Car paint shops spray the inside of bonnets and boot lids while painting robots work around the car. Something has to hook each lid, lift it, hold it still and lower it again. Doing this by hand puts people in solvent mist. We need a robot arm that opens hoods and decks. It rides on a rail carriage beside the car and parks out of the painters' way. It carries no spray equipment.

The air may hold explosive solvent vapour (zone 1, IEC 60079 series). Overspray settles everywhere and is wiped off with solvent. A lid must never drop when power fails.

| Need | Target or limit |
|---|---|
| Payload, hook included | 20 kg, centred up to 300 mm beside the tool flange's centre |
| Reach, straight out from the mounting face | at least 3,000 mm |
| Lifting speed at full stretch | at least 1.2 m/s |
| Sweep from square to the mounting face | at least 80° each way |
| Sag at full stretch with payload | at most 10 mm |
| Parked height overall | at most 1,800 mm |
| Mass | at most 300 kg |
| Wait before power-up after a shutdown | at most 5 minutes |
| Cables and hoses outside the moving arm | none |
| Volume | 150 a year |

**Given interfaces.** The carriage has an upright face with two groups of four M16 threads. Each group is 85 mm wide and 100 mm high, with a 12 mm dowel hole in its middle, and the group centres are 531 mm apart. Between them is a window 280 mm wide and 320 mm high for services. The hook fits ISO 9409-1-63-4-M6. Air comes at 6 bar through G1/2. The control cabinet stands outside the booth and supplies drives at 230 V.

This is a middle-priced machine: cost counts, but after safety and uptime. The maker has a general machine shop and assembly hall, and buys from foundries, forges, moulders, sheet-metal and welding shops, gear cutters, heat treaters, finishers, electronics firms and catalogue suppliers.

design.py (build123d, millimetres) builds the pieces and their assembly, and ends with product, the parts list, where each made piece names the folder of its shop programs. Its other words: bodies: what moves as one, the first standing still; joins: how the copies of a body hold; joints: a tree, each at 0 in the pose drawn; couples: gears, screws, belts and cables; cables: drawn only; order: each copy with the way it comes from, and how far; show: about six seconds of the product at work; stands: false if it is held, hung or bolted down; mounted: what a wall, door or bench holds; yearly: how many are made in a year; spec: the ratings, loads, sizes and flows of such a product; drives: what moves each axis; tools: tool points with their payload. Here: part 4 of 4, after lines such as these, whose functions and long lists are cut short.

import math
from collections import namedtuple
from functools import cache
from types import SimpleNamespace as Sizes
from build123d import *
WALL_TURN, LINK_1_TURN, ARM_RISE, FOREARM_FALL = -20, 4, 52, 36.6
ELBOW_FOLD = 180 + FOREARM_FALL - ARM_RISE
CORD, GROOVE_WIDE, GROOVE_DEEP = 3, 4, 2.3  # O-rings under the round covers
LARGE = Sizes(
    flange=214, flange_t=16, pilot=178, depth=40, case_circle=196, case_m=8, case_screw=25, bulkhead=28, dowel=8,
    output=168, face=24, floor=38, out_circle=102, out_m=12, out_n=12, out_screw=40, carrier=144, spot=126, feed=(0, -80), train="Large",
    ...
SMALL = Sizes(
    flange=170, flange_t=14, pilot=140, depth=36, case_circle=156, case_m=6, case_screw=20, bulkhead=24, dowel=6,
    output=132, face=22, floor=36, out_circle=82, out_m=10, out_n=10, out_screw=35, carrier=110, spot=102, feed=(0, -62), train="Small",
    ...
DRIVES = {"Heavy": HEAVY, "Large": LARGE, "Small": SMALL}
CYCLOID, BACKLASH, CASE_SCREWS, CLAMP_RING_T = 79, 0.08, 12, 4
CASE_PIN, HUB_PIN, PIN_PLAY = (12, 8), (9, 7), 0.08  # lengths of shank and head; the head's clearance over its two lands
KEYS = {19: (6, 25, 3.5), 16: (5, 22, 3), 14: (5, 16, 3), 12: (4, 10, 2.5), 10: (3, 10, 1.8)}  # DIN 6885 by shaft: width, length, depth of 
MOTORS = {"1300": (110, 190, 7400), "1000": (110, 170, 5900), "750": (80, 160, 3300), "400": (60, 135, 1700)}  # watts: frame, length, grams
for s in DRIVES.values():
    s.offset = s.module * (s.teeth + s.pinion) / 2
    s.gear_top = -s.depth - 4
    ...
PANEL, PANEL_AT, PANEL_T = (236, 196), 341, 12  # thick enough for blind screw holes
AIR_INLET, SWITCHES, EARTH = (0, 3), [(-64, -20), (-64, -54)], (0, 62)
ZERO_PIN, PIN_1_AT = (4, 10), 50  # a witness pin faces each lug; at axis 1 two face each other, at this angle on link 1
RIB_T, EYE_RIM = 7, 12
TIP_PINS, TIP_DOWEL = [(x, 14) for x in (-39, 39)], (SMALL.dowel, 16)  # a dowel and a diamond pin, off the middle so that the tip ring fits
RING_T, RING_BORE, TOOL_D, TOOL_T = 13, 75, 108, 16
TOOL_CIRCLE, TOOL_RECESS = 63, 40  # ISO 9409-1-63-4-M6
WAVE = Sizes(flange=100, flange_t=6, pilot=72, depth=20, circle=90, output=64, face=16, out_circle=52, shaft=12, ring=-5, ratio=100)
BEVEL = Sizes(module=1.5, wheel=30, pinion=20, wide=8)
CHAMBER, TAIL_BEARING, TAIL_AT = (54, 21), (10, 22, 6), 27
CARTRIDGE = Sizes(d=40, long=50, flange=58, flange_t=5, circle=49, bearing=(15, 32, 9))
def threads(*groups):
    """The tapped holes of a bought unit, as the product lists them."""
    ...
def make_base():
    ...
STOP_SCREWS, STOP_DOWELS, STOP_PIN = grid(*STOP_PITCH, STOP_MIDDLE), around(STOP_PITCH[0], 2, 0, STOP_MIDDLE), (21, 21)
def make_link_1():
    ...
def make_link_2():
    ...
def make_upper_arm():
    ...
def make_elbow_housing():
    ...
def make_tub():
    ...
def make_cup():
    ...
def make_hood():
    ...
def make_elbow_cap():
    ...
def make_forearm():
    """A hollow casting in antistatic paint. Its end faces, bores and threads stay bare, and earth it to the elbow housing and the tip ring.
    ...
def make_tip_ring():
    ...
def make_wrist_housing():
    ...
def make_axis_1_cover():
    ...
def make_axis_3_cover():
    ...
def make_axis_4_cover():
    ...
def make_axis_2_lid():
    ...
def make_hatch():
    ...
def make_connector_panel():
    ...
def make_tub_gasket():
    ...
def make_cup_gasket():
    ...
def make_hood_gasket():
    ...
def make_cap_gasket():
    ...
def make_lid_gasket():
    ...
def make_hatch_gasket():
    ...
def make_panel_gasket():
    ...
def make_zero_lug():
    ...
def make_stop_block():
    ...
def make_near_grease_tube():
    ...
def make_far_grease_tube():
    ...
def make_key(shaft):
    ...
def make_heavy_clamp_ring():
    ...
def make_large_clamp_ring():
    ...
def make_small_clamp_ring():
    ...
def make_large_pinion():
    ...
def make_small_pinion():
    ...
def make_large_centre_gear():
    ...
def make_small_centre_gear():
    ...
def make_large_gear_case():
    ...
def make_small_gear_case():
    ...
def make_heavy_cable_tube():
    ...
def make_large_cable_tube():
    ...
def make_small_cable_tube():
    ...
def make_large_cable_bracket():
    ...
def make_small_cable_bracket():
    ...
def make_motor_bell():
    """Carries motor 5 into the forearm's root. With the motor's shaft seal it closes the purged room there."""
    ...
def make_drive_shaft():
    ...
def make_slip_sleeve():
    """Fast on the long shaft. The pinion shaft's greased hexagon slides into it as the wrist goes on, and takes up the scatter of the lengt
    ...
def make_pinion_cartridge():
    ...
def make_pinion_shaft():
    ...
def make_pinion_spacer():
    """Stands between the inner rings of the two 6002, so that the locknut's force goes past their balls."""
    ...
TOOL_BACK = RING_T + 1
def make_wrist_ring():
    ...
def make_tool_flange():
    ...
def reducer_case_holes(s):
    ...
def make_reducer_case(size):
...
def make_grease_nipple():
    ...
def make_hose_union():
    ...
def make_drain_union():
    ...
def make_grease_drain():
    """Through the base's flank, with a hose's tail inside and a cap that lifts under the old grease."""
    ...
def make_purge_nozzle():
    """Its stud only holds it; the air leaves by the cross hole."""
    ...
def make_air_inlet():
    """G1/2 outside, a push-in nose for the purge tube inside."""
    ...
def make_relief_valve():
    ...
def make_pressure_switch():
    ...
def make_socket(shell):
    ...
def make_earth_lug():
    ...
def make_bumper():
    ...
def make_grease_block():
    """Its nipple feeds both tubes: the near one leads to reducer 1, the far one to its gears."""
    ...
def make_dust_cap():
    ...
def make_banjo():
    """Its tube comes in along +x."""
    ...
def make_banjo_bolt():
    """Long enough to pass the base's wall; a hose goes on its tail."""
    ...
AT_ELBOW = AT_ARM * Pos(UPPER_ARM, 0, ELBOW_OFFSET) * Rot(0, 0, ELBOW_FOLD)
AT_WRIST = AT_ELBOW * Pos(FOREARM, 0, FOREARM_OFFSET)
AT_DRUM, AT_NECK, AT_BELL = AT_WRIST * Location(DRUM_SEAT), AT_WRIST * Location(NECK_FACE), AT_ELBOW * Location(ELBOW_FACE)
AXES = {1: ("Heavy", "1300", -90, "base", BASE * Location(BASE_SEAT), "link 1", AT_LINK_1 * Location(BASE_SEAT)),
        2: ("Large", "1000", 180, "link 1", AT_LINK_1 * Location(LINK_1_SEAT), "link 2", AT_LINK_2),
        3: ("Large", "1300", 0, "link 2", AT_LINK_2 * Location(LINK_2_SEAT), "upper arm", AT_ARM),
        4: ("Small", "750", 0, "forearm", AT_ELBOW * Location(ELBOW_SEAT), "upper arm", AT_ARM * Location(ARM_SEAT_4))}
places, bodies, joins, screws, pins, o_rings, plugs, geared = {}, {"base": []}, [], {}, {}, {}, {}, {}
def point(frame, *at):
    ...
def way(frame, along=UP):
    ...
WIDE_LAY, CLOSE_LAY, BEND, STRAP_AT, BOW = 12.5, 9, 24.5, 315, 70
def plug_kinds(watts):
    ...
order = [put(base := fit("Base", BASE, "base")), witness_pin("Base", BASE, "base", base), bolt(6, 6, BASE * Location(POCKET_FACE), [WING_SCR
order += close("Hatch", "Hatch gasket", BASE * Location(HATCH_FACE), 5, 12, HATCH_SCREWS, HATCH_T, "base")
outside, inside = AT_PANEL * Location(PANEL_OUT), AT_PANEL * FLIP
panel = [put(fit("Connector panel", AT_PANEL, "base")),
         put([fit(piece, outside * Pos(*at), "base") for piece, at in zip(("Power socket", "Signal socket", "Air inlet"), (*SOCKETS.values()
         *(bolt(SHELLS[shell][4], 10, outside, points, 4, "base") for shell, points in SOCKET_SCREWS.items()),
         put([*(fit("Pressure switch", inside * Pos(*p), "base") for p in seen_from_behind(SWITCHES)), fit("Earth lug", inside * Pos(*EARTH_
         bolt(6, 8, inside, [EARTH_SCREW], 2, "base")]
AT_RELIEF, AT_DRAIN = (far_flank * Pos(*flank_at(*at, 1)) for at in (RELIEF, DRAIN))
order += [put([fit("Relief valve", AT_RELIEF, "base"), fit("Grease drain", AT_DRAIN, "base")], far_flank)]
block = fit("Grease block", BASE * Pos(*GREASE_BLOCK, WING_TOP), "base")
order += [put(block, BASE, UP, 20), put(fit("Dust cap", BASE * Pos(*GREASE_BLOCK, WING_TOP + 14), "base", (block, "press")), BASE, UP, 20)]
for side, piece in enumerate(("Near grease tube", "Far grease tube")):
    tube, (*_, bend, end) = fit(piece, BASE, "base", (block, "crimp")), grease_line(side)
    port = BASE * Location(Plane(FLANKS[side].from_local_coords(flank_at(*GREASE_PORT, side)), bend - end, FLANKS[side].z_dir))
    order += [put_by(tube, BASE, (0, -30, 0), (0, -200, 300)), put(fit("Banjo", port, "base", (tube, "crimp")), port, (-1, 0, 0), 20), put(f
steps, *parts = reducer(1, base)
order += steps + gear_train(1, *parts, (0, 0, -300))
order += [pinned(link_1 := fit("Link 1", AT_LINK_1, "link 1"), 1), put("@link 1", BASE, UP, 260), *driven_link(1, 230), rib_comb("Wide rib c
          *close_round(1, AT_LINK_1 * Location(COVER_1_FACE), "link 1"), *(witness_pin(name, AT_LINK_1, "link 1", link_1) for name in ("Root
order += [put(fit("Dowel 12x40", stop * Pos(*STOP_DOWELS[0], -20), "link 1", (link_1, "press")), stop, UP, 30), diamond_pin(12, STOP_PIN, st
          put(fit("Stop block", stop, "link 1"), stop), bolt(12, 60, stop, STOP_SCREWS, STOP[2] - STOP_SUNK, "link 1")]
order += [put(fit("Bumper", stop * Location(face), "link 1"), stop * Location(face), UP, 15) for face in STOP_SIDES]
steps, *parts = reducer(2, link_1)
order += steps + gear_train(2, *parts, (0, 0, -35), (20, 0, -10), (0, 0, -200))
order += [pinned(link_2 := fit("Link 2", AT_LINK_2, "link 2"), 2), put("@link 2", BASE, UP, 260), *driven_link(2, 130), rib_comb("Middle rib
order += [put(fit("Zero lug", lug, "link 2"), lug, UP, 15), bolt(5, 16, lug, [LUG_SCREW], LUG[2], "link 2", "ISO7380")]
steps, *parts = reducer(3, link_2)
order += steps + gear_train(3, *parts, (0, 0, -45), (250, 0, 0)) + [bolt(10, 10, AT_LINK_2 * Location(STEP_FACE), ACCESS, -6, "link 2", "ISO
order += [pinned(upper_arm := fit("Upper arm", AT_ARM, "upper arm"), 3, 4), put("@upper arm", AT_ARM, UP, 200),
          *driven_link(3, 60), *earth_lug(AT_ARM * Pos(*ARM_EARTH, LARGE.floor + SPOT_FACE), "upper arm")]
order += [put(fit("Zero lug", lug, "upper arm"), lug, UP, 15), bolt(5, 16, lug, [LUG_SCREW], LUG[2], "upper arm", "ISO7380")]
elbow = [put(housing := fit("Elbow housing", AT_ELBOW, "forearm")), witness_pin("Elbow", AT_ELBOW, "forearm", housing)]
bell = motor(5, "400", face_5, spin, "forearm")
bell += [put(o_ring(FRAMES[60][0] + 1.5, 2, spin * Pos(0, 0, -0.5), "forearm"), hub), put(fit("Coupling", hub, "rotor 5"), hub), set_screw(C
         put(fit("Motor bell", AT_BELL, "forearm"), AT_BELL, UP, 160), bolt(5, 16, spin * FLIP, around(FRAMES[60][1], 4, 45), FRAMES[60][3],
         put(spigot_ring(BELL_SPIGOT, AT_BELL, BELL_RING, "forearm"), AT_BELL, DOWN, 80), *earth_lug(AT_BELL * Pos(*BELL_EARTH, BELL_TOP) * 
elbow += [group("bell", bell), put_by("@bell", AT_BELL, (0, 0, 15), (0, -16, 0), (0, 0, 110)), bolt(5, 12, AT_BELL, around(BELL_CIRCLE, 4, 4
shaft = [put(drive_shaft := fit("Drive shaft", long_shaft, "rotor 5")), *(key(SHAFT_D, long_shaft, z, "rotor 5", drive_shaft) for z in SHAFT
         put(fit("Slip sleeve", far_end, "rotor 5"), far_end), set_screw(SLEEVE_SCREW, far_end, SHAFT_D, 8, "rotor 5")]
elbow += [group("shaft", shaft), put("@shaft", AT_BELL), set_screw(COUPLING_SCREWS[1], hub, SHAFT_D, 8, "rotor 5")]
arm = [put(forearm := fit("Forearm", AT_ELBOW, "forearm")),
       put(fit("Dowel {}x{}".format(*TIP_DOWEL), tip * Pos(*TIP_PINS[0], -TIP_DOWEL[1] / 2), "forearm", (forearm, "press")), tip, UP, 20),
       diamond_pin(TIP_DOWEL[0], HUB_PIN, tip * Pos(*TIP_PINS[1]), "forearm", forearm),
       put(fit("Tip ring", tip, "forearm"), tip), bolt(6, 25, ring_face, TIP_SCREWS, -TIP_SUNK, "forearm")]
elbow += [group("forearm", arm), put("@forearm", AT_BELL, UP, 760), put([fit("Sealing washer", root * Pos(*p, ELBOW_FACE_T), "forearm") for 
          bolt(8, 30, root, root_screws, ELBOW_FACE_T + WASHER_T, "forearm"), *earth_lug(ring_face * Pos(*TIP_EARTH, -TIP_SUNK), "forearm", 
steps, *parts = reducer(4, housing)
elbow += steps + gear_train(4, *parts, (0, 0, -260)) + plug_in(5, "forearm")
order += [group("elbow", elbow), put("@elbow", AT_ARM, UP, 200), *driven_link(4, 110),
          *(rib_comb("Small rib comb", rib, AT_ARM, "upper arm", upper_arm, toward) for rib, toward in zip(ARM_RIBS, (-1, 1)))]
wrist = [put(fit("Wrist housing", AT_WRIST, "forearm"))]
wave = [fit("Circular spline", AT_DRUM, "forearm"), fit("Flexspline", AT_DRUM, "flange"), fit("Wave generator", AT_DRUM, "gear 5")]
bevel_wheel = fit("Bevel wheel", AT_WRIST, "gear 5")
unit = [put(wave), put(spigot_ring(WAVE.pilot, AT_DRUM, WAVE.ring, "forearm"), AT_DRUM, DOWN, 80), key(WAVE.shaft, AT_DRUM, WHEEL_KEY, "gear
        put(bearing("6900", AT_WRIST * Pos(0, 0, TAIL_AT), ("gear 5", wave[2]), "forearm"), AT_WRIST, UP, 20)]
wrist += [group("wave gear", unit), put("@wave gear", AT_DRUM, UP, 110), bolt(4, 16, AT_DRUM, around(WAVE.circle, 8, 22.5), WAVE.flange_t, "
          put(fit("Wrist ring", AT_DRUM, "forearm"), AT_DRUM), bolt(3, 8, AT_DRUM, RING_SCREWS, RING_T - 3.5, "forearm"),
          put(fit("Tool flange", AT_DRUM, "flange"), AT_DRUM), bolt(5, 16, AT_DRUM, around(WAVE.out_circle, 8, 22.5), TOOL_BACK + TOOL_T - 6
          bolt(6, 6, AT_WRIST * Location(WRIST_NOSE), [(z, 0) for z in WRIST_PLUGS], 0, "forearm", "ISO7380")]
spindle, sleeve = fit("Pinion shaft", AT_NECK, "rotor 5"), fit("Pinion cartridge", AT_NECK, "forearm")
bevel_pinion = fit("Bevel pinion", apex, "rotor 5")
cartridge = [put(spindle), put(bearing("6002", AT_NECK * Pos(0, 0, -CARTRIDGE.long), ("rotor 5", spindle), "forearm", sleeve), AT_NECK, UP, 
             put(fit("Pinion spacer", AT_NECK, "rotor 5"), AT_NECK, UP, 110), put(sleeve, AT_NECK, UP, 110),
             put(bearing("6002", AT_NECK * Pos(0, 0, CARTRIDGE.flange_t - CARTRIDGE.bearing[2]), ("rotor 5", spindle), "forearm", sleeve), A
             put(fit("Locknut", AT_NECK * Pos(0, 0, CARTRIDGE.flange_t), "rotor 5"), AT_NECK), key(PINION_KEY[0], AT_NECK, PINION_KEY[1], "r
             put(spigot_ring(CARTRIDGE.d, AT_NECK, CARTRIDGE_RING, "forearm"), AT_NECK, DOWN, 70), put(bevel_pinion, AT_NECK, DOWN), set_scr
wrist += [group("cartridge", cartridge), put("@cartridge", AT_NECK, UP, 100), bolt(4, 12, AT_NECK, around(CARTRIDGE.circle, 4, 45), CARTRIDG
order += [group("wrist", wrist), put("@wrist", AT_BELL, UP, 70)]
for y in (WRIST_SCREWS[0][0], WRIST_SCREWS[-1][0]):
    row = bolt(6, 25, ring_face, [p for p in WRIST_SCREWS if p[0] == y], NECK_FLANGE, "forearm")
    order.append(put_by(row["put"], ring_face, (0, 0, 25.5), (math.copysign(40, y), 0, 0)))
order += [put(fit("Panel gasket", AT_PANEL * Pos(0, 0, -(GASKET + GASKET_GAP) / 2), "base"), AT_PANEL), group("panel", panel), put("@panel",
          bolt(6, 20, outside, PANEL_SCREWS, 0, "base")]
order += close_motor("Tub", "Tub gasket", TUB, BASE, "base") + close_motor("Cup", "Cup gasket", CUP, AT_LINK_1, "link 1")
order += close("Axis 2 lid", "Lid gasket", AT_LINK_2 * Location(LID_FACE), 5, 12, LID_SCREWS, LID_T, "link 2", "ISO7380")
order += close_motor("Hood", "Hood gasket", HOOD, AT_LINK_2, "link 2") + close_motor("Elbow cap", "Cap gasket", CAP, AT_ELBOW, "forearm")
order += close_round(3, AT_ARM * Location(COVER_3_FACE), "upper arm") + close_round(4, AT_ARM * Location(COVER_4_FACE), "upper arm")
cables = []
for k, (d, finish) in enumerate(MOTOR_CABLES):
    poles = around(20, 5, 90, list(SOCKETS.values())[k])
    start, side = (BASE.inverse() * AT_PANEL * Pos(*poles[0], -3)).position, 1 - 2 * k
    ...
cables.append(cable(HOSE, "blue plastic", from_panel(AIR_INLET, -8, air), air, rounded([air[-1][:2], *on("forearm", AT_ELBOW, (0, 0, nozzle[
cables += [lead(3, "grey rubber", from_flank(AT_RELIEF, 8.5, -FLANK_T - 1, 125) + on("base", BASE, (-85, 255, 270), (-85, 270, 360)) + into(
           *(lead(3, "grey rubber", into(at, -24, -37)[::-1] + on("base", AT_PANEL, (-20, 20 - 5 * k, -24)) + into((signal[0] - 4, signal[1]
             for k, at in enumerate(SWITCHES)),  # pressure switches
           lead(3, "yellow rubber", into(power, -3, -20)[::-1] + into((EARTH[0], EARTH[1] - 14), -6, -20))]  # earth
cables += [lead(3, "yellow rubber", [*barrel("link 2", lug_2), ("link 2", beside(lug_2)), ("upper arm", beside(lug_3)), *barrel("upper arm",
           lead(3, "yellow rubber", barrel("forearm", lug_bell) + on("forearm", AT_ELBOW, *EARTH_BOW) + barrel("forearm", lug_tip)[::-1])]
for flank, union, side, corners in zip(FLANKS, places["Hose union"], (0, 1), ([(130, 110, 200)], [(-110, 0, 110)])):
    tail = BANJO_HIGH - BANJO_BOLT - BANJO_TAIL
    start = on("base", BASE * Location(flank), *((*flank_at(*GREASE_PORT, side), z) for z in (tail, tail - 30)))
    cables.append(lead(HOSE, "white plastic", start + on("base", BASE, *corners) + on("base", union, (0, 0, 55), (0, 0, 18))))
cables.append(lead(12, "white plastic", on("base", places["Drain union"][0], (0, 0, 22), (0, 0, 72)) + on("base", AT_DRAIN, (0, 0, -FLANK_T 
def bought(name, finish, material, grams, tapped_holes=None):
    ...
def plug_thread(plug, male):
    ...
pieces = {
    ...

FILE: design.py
    # Cap screws are of class 12.9, button screws of A2. All screws, set screws and fittings are set with thread-locking sealant.
    # The reducers' output screws are preloaded to 45 kN (M12) and 32 kN (M10), about 100 MPa under the clamp rings. At a friction of 0.15 they
    # hold 6900 Nm at axis 1, 4100 Nm at axes 2 and 3, and 1950 Nm at axis 4. The forearm's screws are preloaded to 12 kN (M8) and 7 kN (M6).
    **{name: {"bought": f"{kind} M{m}x{length}", "finish": "stainless steel" if kind == "ISO7380" else "zinc steel"} for name, (kind, m, length) in screws.items()},
    **{name: {"bought": f"ORING {bore:g}x{cord:g}", "material": "rubber FKM"} for name, (bore, cord) in o_rings.items()},
    # Paint solvents can reach the 3 mm O-rings, under the round covers and round the reducers, and the one round the wrist's reducer
    **{name: bought(f"O-ring {bore:g}x{cord:g}, FKM, sheathed in PTFE", "black rubber", "rubber FKM", round(0.0047 * (bore + cord) * cord * cord, 1))
       for name, (bore, cord) in o_rings.items() if cord == CORD or name == "O-ring 69x2"},
    **{name: {"bought": name.replace("Dowel", "ISO2338")} for name in places if name.startswith("Dowel")},
    **{name: bought(f"diamond locating pin, hardened, shank {d} p6 x {shank}, head {d - PIN_PLAY:g} x {head}", "steel", "steel", round(0.005 * d * d * (shank + head), 1))
       for name, (d, shank, head) in pins.items()},
    **{f"Key {w}x{long}": bought(f"parallel key DIN 6885 A {w}x{w}x{long}", "steel", "steel", round(w * w * long * 0.0075, 1)) for w, long, _ in KEYS.values()},
    # The two 6002 of the pinion cartridge are 2RS C3: their seals keep the wrist's grease out of the forearm, and their clearance allows two tight rings
    **{f"Bearing {name} {ring}": {"bought": f"BEARING {name}"} for name in ("6002", "6900") for ring in ("inner", "outer")},
    **{f"Bearing {name} {ring}": bought(f"ball bearing {name}, {sizes}", "steel", "steel", grams / 2)
       for name, sizes, grams in (("6811", "55 x 72 x 9", 84), ("6808", "40 x 52 x 7", 34)) for ring in ("inner", "outer")},
}

for size, rating, tilting, grams in (("Heavy", 2000, 5000, (14000, 13500, 2600, 750)), ("Large", 1100, 3400, (6300, 5000, 1800, 600)), ("Small", 480, 1500, (3700, 2500, 900, 400))):
    s = DRIVES[size]
    name = f"hollow-shaft cycloidal reducer {s.flange} mm, {CYCLOID}:1, {rating} Nm, with sealed angular-contact main bearings for {tilting} Nm of tilting"
    for part, mass, holes in zip(("reducer case", "reducer output", "reducer input", "main bearing"), grams, (reducer_case_holes(s), output_holes(s), [input_holes(s)], [])):
        pieces[f"{size} {part}"] = bought(name, "steel", "steel", mass, threads(*holes))
    pieces[f"{s.train} lip seal"] = bought("radial shaft seal {} x {} x {}, FKM".format(*s.seal), "brown rubber", "rubber FKM", s.seal[1] // 4)
    pieces[f"{s.train} cable bush"] = bought(f"split cable bush {s.comb}, ribbed", "black plastic", "PA6", 3) | {"flexible": True}
    pieces[f"{size} seam seal"] = bought(f"face seal {s.flange}, FKM, sheathed in PTFE", "black rubber", "rubber FKM", s.flange // 8)
for watts, (frame, _, grams) in MOTORS.items():
    torque, rpm, holding = {"1300": (6.2, 2000, 8), "1000": (4.8, 2000, 8), "750": (3.5, 2000, 4.5), "400": (1.27, 3000, 1.3)}[watts]
    name = f"AC servo motor {frame} frame, 230 V {watts} W, {torque} Nm, {rpm} rpm, with shaft seal, 24 V spring brake of {holding} Nm and absolute encoder"
    for part, share, finish in (("stator", 0.59, "black paint"), ("rotor", 0.19, "steel"), ("brake", 0.16, "dark grey paint"), ("encoder", 0.05, "red plastic")):
        pieces[f"Motor {watts} {part}"] = bought(name, finish, "steel", round(grams * share))
    for use, plug in zip(("power", "signal"), plug_kinds(watts)):
        pieces[f"Motor {watts} {use} socket"] = bought(name, "nickel", "zinc", 25, plug_thread(plug, True))


if __name__ == "__main__":
    assembly = Compound(children=[
        *[at * make_base() for at in places["Base"]],  # Base
        *[at * make_hatch_gasket() for at in places["Hatch gasket"]],  # Hatch gasket
        *[at * make_hatch() for at in places["Hatch"]],  # Hatch
        *[at * make_connector_panel() for at in places["Connector panel"]],  # Connector panel
        *[at * make_panel_gasket() for at in places["Panel gasket"]],  # Panel gasket
        *[at * make_near_grease_tube() for at in places["Near grease tube"]],  # Near grease tube
        *[at * make_far_grease_tube() for at in places["Far grease tube"]],  # Far grease tube
        *[at * make_large_centre_gear() for at in places["Large centre gear"]],  # Large centre gear
        *[at * make_large_gear_case() for at in places["Large gear case"]],  # Large gear case
        *[at * make_large_cable_bracket() for at in places["Large cable bracket"]],  # Large cable bracket
        *[at * make_large_pinion() for at in places["Large pinion"]],  # Large pinion
        *[at * make_link_1() for at in places["Link 1"]],  # Link 1
        *[at * make_heavy_clamp_ring() for at in places["Heavy clamp ring"]],  # Heavy clamp ring
        *[at * make_heavy_cable_tube() for at in places["Heavy cable tube"]],  # Heavy cable tube
        *[at * make_large_cable_tube() for at in places["Large cable tube"]],  # Large cable tube
        *[at * make_axis_1_cover() for at in places["Axis 1 cover"]],  # Axis 1 cover
        *[at * make_stop_block() for at in places["Stop block"]],  # Stop block
        *[at * make_link_2() for at in places["Link 2"]],  # Link 2
        *[at * make_large_clamp_ring() for at in places["Large clamp ring"]],  # Large clamp ring
        *[at * make_zero_lug() for at in places["Zero lug"]],  # Zero lug
        *[at * make_upper_arm() for at in places["Upper arm"]],  # Upper arm
        *[at * make_elbow_housing() for at in places["Elbow housing"]],  # Elbow housing
        *[at * make_motor_bell() for at in places["Motor bell"]],  # Motor bell
        *[at * make_forearm() for at in places["Forearm"]],  # Forearm
        *[at * make_tip_ring() for at in places["Tip ring"]],  # Tip ring
        *[at * make_small_centre_gear() for at in places["Small centre gear"]],  # Small centre gear
        *[at * make_small_gear_case() for at in places["Small gear case"]],  # Small gear case
        *[at * make_small_cable_bracket() for at in places["Small cable bracket"]],  # Small cable bracket
        *[at * make_small_pinion() for at in places["Small pinion"]],  # Small pinion
        *[at * make_small_clamp_ring() for at in places["Small clamp ring"]],  # Small clamp ring
        *[at * make_small_cable_tube() for at in places["Small cable tube"]],  # Small cable tube
        *[at * make_wrist_housing() for at in places["Wrist housing"]],  # Wrist housing
        *[at * make_wrist_ring() for at in places["Wrist ring"]],  # Wrist ring
        *[at * make_tool_flange() for at in places["Tool flange"]],  # Tool flange
        *[at * make_pinion_shaft() for at in places["Pinion shaft"]],  # Pinion shaft
        *[at * make_pinion_spacer() for at in places["Pinion spacer"]],  # Pinion spacer
        *[at * make_pinion_cartridge() for at in places["Pinion cartridge"]],  # Pinion cartridge
        *[at * make_drive_shaft() for at in places["Drive shaft"]],  # Drive shaft
        *[at * make_slip_sleeve() for at in places["Slip sleeve"]],  # Slip sleeve
        *[at * make_tub_gasket() for at in places["Tub gasket"]],  # Tub gasket
        *[at * make_tub() for at in places["Tub"]],  # Tub
        *[at * make_cup_gasket() for at in places["Cup gasket"]],  # Cup gasket
        *[at * make_cup() for at in places["Cup"]],  # Cup
        *[at * make_lid_gasket() for at in places["Lid gasket"]],  # Lid gasket
        *[at * make_axis_2_lid() for at in places["Axis 2 lid"]],  # Axis 2 lid
        *[at * make_hood_gasket() for at in places["Hood gasket"]],  # Hood gasket
        *[at * make_hood() for at in places["Hood"]],  # Hood
        *[at * make_cap_gasket() for at in places["Cap gasket"]],  # Cap gasket
        *[at * make_elbow_cap() for at in places["Elbow cap"]],  # Elbow cap
        *[at * make_axis_3_cover() for at in places["Axis 3 cover"]],  # Axis 3 cover
        *[at * make_axis_4_cover() for at in places["Axis 4 cover"]],  # Axis 4 cover
        *[at * make_socket(36) for at in places["Power socket"]],  # Power socket
        *[at * make_socket(28) for at in places["Signal socket"]],  # Signal socket
        *[at * make_air_inlet() for at in places["Air inlet"]],  # Air inlet
        *[at * make_relief_valve() for at in places["Relief valve"]],  # Relief valve
        *[at * make_pressure_switch() for at in places["Pressure switch"]],  # Pressure switch
        *[at * make_earth_lug() for at in places["Earth lug"]],  # Earth lug
        *[at * make_grease_block() for at in places["Grease block"]],  # Grease block
        *[at * make_dust_cap() for at in places["Dust cap"]],  # Dust cap
        *[at * make_banjo() for at in places["Banjo"]],  # Banjo
        *[at * make_banjo_bolt() for at in places["Banjo bolt"]],  # Banjo bolt
        *[at * make_grease_drain() for at in places["Grease drain"]],  # Grease drain
        *[at * make_drain_union() for at in places["Drain union"]],  # Drain union
        *[at * make_dowel(*ZERO_PIN) for at in places["Dowel 4x10"]],  # Dowel 4x10
        *[at * make_dowel(*TIP_DOWEL) for at in places["Dowel 6x16"]],  # Dowel 6x16
        *[at * make_dowel(12, 40) for at in places["Dowel 12x40"]],  # Dowel 12x40
        *[at * make_diamond_pin(12, *STOP_PIN) for at in places["Diamond pin 12x42"]],  # Diamond pin 12x42
        *[at * make_diamond_pin(LARGE.dowel, *CASE_PIN) for at in places["Diamond pin 8x20"]],  # Diamond pin 8x20
        *[at * make_reducer_case("Heavy") for at in places["Heavy reducer case"]],  # Heavy reducer case
        *[at * make_reducer_output("Heavy") for at in places["Heavy reducer output"]],  # Heavy reducer output
        *[at * make_reducer_input("Heavy") for at in places["Heavy reducer input"]],  # Heavy reducer input
        *[at * make_main_bearing("Heavy") for at in places["Heavy main bearing"]],  # Heavy main bearing
        *[at * make_seam_seal("Heavy") for at in places["Heavy seam seal"]],  # Heavy seam seal
        *[at * make_o_ring(231, 3) for at in places["O-ring 231x3"]],  # O-ring 231x3
        *[at * make_reducer_case("Large") for at in places["Large reducer case"]],  # Large reducer case
        *[at * make_reducer_output("Large") for at in places["Large reducer output"]],  # Large reducer output
        *[at * make_reducer_input("Large") for at in places["Large reducer input"]],  # Large reducer input
        *[at * make_main_bearing("Large") for at in places["Large main bearing"]],  # Large main bearing
        *[at * make_o_ring(173, 3) for at in places["O-ring 173x3"]],  # O-ring 173x3
        *[at * make_diamond_pin(LARGE.dowel, *HUB_PIN) for at in places["Diamond pin 8x16"]],  # Diamond pin 8x16
        *[at * make_seam_seal("Large") for at in places["Large seam seal"]],  # Large seam seal
        *[at * make_lip_seal("Large") for at in places["Large lip seal"]],  # Large lip seal
        *[at * make_ring(LARGE.bearing, True) for at in places["Bearing 6811 outer"]],  # Bearing 6811 outer
        *[at * make_ring(LARGE.bearing, False) for at in places["Bearing 6811 inner"]],  # Bearing 6811 inner
        *[at * make_o_ring(132, 2) for at in places["O-ring 132x2"]],  # O-ring 132x2
        *[at * make_hose_union() for at in places["Hose union"]],  # Hose union
        *[at * make_stator("1300") for at in places["Motor 1300 stator"]],  # Motor 1300 stator
        *[at * make_rotor("1300") for at in places["Motor 1300 rotor"]],  # Motor 1300 rotor
        *[at * make_brake(110) for at in places["Motor 1300 brake"]],  # Motor 1300 brake
        *[at * make_encoder(110) for at in places["Motor 1300 encoder"]],  # Motor 1300 encoder
        *[at * make_motor_socket("Motor plug") for at in places["Motor 1300 power socket"]],  # Motor 1300 power socket
        *[at * make_motor_socket("Encoder plug") for at in places["Motor 1300 signal socket"]],  # Motor 1300 signal socket
        *[at * make_key(19) for at in places["Key 6x25"]],  # Key 6x25
        *[at * make_o_ring(96.5, 2) for at in places["O-ring 96.5x2"]],  # O-ring 96.5x2
        *[at * make_plug("Motor plug") for at in places["Motor plug"]],  # Motor plug
        *[at * make_plug("Small motor plug") for at in places["Small motor plug"]],  # Small motor plug
        *[at * make_plug("Encoder plug") for at in places["Encoder plug"]],  # Encoder plug
        *[at * make_o_ring(41, 2) for at in places["O-ring 41x2"]],  # O-ring 41x2
        *[at * make_cable_bush("Large") for at in places["Large cable bush"]],  # Large cable bush
        *[at * make_comb(LARGE.comb, WIDE_LAY, (2, 3, 4, 5)) for at in places["Wide comb"]],  # Wide comb
        *[at * make_o_ring(278, 3) for at in places["O-ring 278x3"]],  # O-ring 278x3
        *[at * make_bumper() for at in places["Bumper"]],  # Bumper
        *[at * make_grease_nipple() for at in places["Grease nipple"]],  # Grease nipple
        *[at * make_stator("1000") for at in places["Motor 1000 stator"]],  # Motor 1000 stator
        *[at * make_rotor("1000") for at in places["Motor 1000 rotor"]],  # Motor 1000 rotor
        *[at * make_brake(110) for at in places["Motor 1000 brake"]],  # Motor 1000 brake
        *[at * make_encoder(110) for at in places["Motor 1000 encoder"]],  # Motor 1000 encoder
        *[at * make_motor_socket("Motor plug") for at in places["Motor 1000 power socket"]],  # Motor 1000 power socket
        *[at * make_motor_socket("Encoder plug") for at in places["Motor 1000 signal socket"]],  # Motor 1000 signal socket
        *[at * make_comb(LARGE.comb, CLOSE_LAY, (4, 5)) for at in places["Close comb"]],  # Close comb
        *[at * make_stator("400") for at in places["Motor 400 stator"]],  # Motor 400 stator
        *[at * make_rotor("400") for at in places["Motor 400 rotor"]],  # Motor 400 rotor
        *[at * make_brake(60) for at in places["Motor 400 brake"]],  # Motor 400 brake
        *[at * make_encoder(60) for at in places["Motor 400 encoder"]],  # Motor 400 encoder
        *[at * make_motor_socket("Small motor plug") for at in places["Motor 400 power socket"]],  # Motor 400 power socket
        *[at * make_motor_socket("Encoder plug") for at in places["Motor 400 signal socket"]],  # Motor 400 signal socket
        *[at * make_key(14) for at in places["Key 5x16"]],  # Key 5x16
        *[at * make_o_ring(51.5, 2) for at in places["O-ring 51.5x2"]],  # O-ring 51.5x2
        *[at * make_coupling() for at in places["Coupling"]],  # Coupling
        *[at * make_o_ring(93, 2) for at in places["O-ring 93x2"]],  # O-ring 93x2
        *[at * make_sealing_washer() for at in places["Sealing washer"]],  # Sealing washer
        *[at * make_diamond_pin(SMALL.dowel, *CASE_PIN) for at in places["Diamond pin 6x20"]],  # Diamond pin 6x20
        *[at * make_reducer_case("Small") for at in places["Small reducer case"]],  # Small reducer case
        *[at * make_reducer_output("Small") for at in places["Small reducer output"]],  # Small reducer output
        *[at * make_reducer_input("Small") for at in places["Small reducer input"]],  # Small reducer input
        *[at * make_main_bearing("Small") for at in places["Small main bearing"]],  # Small main bearing
        *[at * make_o_ring(135, 3) for at in places["O-ring 135x3"]],  # O-ring 135x3
        *[at * make_diamond_pin(SMALL.dowel, *HUB_PIN) for at in places["Diamond pin 6x16"]],  # Diamond pin 6x16
        *[at * make_seam_seal("Small") for at in places["Small seam seal"]],  # Small seam seal
        *[at * make_lip_seal("Small") for at in places["Small lip seal"]],  # Small lip seal
        *[at * make_ring(SMALL.bearing, True) for at in places["Bearing 6808 outer"]],  # Bearing 6808 outer
        *[at * make_ring(SMALL.bearing, False) for at in places["Bearing 6808 inner"]],  # Bearing 6808 inner
        *[at * make_o_ring(96, 2) for at in places["O-ring 96x2"]],  # O-ring 96x2
        *[at * make_purge_nozzle() for at in places["Purge nozzle"]],  # Purge nozzle
        *[at * make_stator("750") for at in places["Motor 750 stator"]],  # Motor 750 stator
        *[at * make_rotor("750") for at in places["Motor 750 rotor"]],  # Motor 750 rotor
        *[at * make_brake(80) for at in places["Motor 750 brake"]],  # Motor 750 brake
        *[at * make_encoder(80) for at in places["Motor 750 encoder"]],  # Motor 750 encoder
        *[at * make_motor_socket("Small motor plug") for at in places["Motor 750 power socket"]],  # Motor 750 power socket
        *[at * make_motor_socket("Encoder plug") for at in places["Motor 750 signal socket"]],  # Motor 750 signal socket
        *[at * make_key(16) for at in places["Key 5x22"]],  # Key 5x22
        *[at * make_o_ring(71.5, 2) for at in places["O-ring 71.5x2"]],  # O-ring 71.5x2
        *[at * make_o_ring(31, 2) for at in places["O-ring 31x2"]],  # O-ring 31x2
        *[at * make_cable_bush("Small") for at in places["Small cable bush"]],  # Small cable bush
        *[at * make_comb(SMALL.comb, CLOSE_LAY, (4, 5)) for at in places["Small comb"]],  # Small comb
        *[at * make_comb(LARGE.comb, WIDE_LAY, (2, 3, 4, 5), RIB_T) for at in places["Wide rib comb"]],  # Wide rib comb
        *[at * make_comb(LARGE.comb, WIDE_LAY, (3, 4, 5), RIB_T) for at in places["Middle rib comb"]],  # Middle rib comb
        *[at * make_comb(SMALL.comb, CLOSE_LAY, (4, 5), RIB_T) for at in places["Small rib comb"]],  # Small rib comb
        *[at * make_circular_spline() for at in places["Circular spline"]],  # Circular spline
        *[at * make_flexspline() for at in places["Flexspline"]],  # Flexspline
        *[at * make_wave_generator() for at in places["Wave generator"]],  # Wave generator
        *[at * make_bevel("wheel") for at in places["Bevel wheel"]],  # Bevel wheel
        *[at * make_o_ring(69, 2) for at in places["O-ring 69x2"]],  # O-ring 69x2
        *[at * make_key(12) for at in places["Key 4x10"]],  # Key 4x10
        *[at * make_ring(TAIL_BEARING, True) for at in places["Bearing 6900 outer"]],  # Bearing 6900 outer
        *[at * make_ring(TAIL_BEARING, False) for at in places["Bearing 6900 inner"]],  # Bearing 6900 inner
        *[at * make_bevel("pinion") for at in places["Bevel pinion"]],  # Bevel pinion
        *[at * make_ring(CARTRIDGE.bearing, True) for at in places["Bearing 6002 outer"]],  # Bearing 6002 outer
        *[at * make_ring(CARTRIDGE.bearing, False) for at in places["Bearing 6002 inner"]],  # Bearing 6002 inner
        *[at * make_locknut() for at in places["Locknut"]],  # Locknut
        *[at * make_key(10) for at in places["Key 3x10"]],  # Key 3x10
        *[at * make_o_ring(37, 2) for at in places["O-ring 37x2"]],  # O-ring 37x2
        *[at * make_o_ring(176, 3) for at in places["O-ring 176x3"]],  # O-ring 176x3
        *[at * make_o_ring(150, 3) for at in places["O-ring 150x3"]],  # O-ring 150x3
        *[at * make_screw("ISO4026", 4, 6) for at in places["Set screw M4x6"]],  # Set screw M4x6
        *[at * make_screw("ISO4026", 6, 8) for at in places["Set screw M6x8"]],  # Set screw M6x8
        *[at * make_screw("ISO4026", 10, 10) for at in places["Set screw M10x10"]],  # Set screw M10x10
        *[at * make_screw("ISO4026", 12, 12) for at in places["Set screw M12x12"]],  # Set screw M12x12
        *[at * make_screw("ISO4762", 3, 8) for at in places["Cap screw M3x8"]],  # Cap screw M3x8
        *[at * make_screw("ISO4762", 3, 10) for at in places["Cap screw M3x10"]],  # Cap screw M3x10
        *[at * make_screw("ISO4762", 4, 10) for at in places["Cap screw M4x10"]],  # Cap screw M4x10
        *[at * make_screw("ISO4762", 4, 12) for at in places["Cap screw M4x12"]],  # Cap screw M4x12
        *[at * make_screw("ISO4762", 4, 16) for at in places["Cap screw M4x16"]],  # Cap screw M4x16
        *[at * make_screw("ISO4762", 5, 10) for at in places["Cap screw M5x10"]],  # Cap screw M5x10
        *[at * make_screw("ISO4762", 5, 12) for at in places["Cap screw M5x12"]],  # Cap screw M5x12
        *[at * make_screw("ISO4762", 5, 16) for at in places["Cap screw M5x16"]],  # Cap screw M5x16
        *[at * make_screw("ISO4762", 5, 50) for at in places["Cap screw M5x50"]],  # Cap screw M5x50
        *[at * make_screw("ISO4762", 6, 8) for at in places["Cap screw M6x8"]],  # Cap screw M6x8
        *[at * make_screw("ISO4762", 6, 12) for at in places["Cap screw M6x12"]],  # Cap screw M6x12
        *[at * make_screw("ISO4762", 6, 20) for at in places["Cap screw M6x20"]],  # Cap screw M6x20
        *[at * make_screw("ISO4762", 6, 25) for at in places["Cap screw M6x25"]],  # Cap screw M6x25
        *[at * make_screw("ISO4762", 6, 55) for at in places["Cap screw M6x55"]],  # Cap screw M6x55
        *[at * make_screw("ISO4762", 8, 25) for at in places["Cap screw M8x25"]],  # Cap screw M8x25
        *[at * make_screw("ISO4762", 8, 30) for at in places["Cap screw M8x30"]],  # Cap screw M8x30
        *[at * make_screw("ISO4762", 10, 35) for at in places["Cap screw M10x35"]],  # Cap screw M10x35
        *[at * make_screw("ISO4762", 12, 40) for at in places["Cap screw M12x40"]],  # Cap screw M12x40
        *[at * make_screw("ISO4762", 12, 50) for at in places["Cap screw M12x50"]],  # Cap screw M12x50
        *[at * make_screw("ISO4762", 12, 60) for at in places["Cap screw M12x60"]],  # Cap screw M12x60
        *[at * make_screw("ISO7380", 5, 12) for at in places["Button screw M5x12"]],  # Button screw M5x12
        *[at * make_screw("ISO7380", 5, 16) for at in places["Button screw M5x16"]],  # Button screw M5x16
        *[at * make_screw("ISO7380", 6, 6) for at in places["Button screw M6x6"]],  # Button screw M6x6
        *[at * make_screw("ISO7380", 6, 8) for at in places["Button screw M6x8"]],  # Button screw M6x8
        *[at * make_screw("ISO7380", 6, 16) for at in places["Button screw M6x16"]],  # Button screw M6x16
    ])

# Only axis 1 has a hard stop. The controller ends the other ranges, and keeps the folded arm off link 1 and the base.
# name, the body it is on, the body it moves, its frame, range from the pose, rated and peak N m, degrees a second
WALL_NORMAL = WALL_TURN + 90 - LINK_1_TURN
JOINTS = {1: ("base swing", "base", "link 1", AXES[1][4], (WALL_NORMAL - 95, WALL_NORMAL + 95), 1000, 2500, 60),
          2: ("level elbow", "link 1", "link 2", AXES[2][4], (LINK_1_TURN - 336, LINK_1_TURN), 780, 2000, 60),
          3: ("shoulder", "link 2", "upper arm", AXES[3][4], (-10 - ARM_RISE, 190 - ARM_RISE), 1000, 1800, 50),  # its drive caps the peak, to spare reducer 1
          4: ("elbow", "upper arm", "forearm", AT_ELBOW, (-165 - ELBOW_FOLD, 165 - ELBOW_FOLD), 450, 1100, 50),
          5: ("wrist", "forearm", "flange", AT_DRUM, (-180, 180), 100, 200, 90)}


def hinge(name, body, moves, frame, **more):
    return {"name": name, "type": "hinge", "on": body, "moves": moves, "at": frame.position, "axis": way(frame), **more}


joints, couples = [hinge(*JOINTS[axis][:4], range=JOINTS[axis][4]) for axis in JOINTS], []
for axis, (size, _, _, body, at, _, _) in AXES.items():
    s, g = DRIVES[size], geared[axis]
    joints += [hinge(f"gear {axis}", body, f"gear {axis}", at), hinge(f"rotor {axis}", body, f"rotor {axis}", g.shaft)]
    couples += [{"follows": f"gear {axis}", "drive": JOINTS[axis][0], "ratio": -CYCLOID, "between": [g.unit[2], g.unit[1]], "unit": True},
                {"follows": f"rotor {axis}", "drive": f"gear {axis}", "ratio": -s.teeth / s.pinion, "between": [g.pinion, g.wheel]}]
joints += [hinge("gear 5", "forearm", "gear 5", AT_WRIST), hinge("rotor 5", "forearm", "rotor 5", AT_NECK)]
couples += [{"follows": "gear 5", "drive": "wrist", "ratio": WAVE.ratio, "between": [wave[2], wave[1]], "unit": True},
            {"follows": "rotor 5", "drive": "gear 5", "ratio": -BEVEL.wheel / BEVEL.pinion, "between": [bevel_pinion, bevel_wheel]}]

product = {
    "name": "Five-axis hood and deck opener robot for paint booths",
    "yearly": 150,
    "pieces": pieces,
    "bodies": bodies,
    "joins": joins,
    "joints": joints,
    "couples": couples,
    "drives": [{"joint": name, "by": [geared[axis].stator, geared[axis].rotor], "rated": rated, "peak": peak, "speed": speed, "brake": True}
               for axis, (name, _, _, _, _, rated, peak, speed) in JOINTS.items()],
    "tools": [{"on": "Tool flange-1", "at": point(AT_DRUM, 0, 0, TOOL_BACK + TOOL_T), "payload_kg": 20}],
    "cables": cables,
    "order": order,  # the cables go in between its steps
    "show": [{"move": {"base swing": 45, "level elbow": -60, "shoulder": 20, "elbow": -30}, "seconds": 1.2},
             {"move": {"base swing": 80, "level elbow": -190, "shoulder": 45, "elbow": -35, "wrist": 60}, "seconds": 1.6},
             {"move": {"shoulder": 75, "elbow": -45, "wrist": 100}, "seconds": 1},
             {"move": {"shoulder": 50, "elbow": -125, "wrist": -90}, "seconds": 1.6},
             {"move": {"base swing": 0, "level elbow": 0, "shoulder": 0, "elbow": 0, "wrist": 0}, "seconds": 2.2}],
    "stands": False,
    "mounted": ["Base-1"],
    "spec": {"grams": 270000,
             "volts": 230, "watts": 4750,
             "mates": [["Air inlet-1", "G1/2"], ["Tool flange-1", f"PCD {TOOL_CIRCLE}"]],
             # The purge air's way: through the inlet into its tube, and from the tube's nozzle in the elbow through all links to the relief valve.
             "flows": [{"of": "air", "bar": 6, "in": point(outside, *AIR_INLET, 15), "out": point(outside, *AIR_INLET, -PANEL_T - 6), "bore": 4},
                       {"of": "air", "bar": 0.02, "in": point(places["Purge nozzle"][0], 0, 0, 14), "out": point(AT_RELIEF, 0, 0, 40), "bore": 4}]},
}
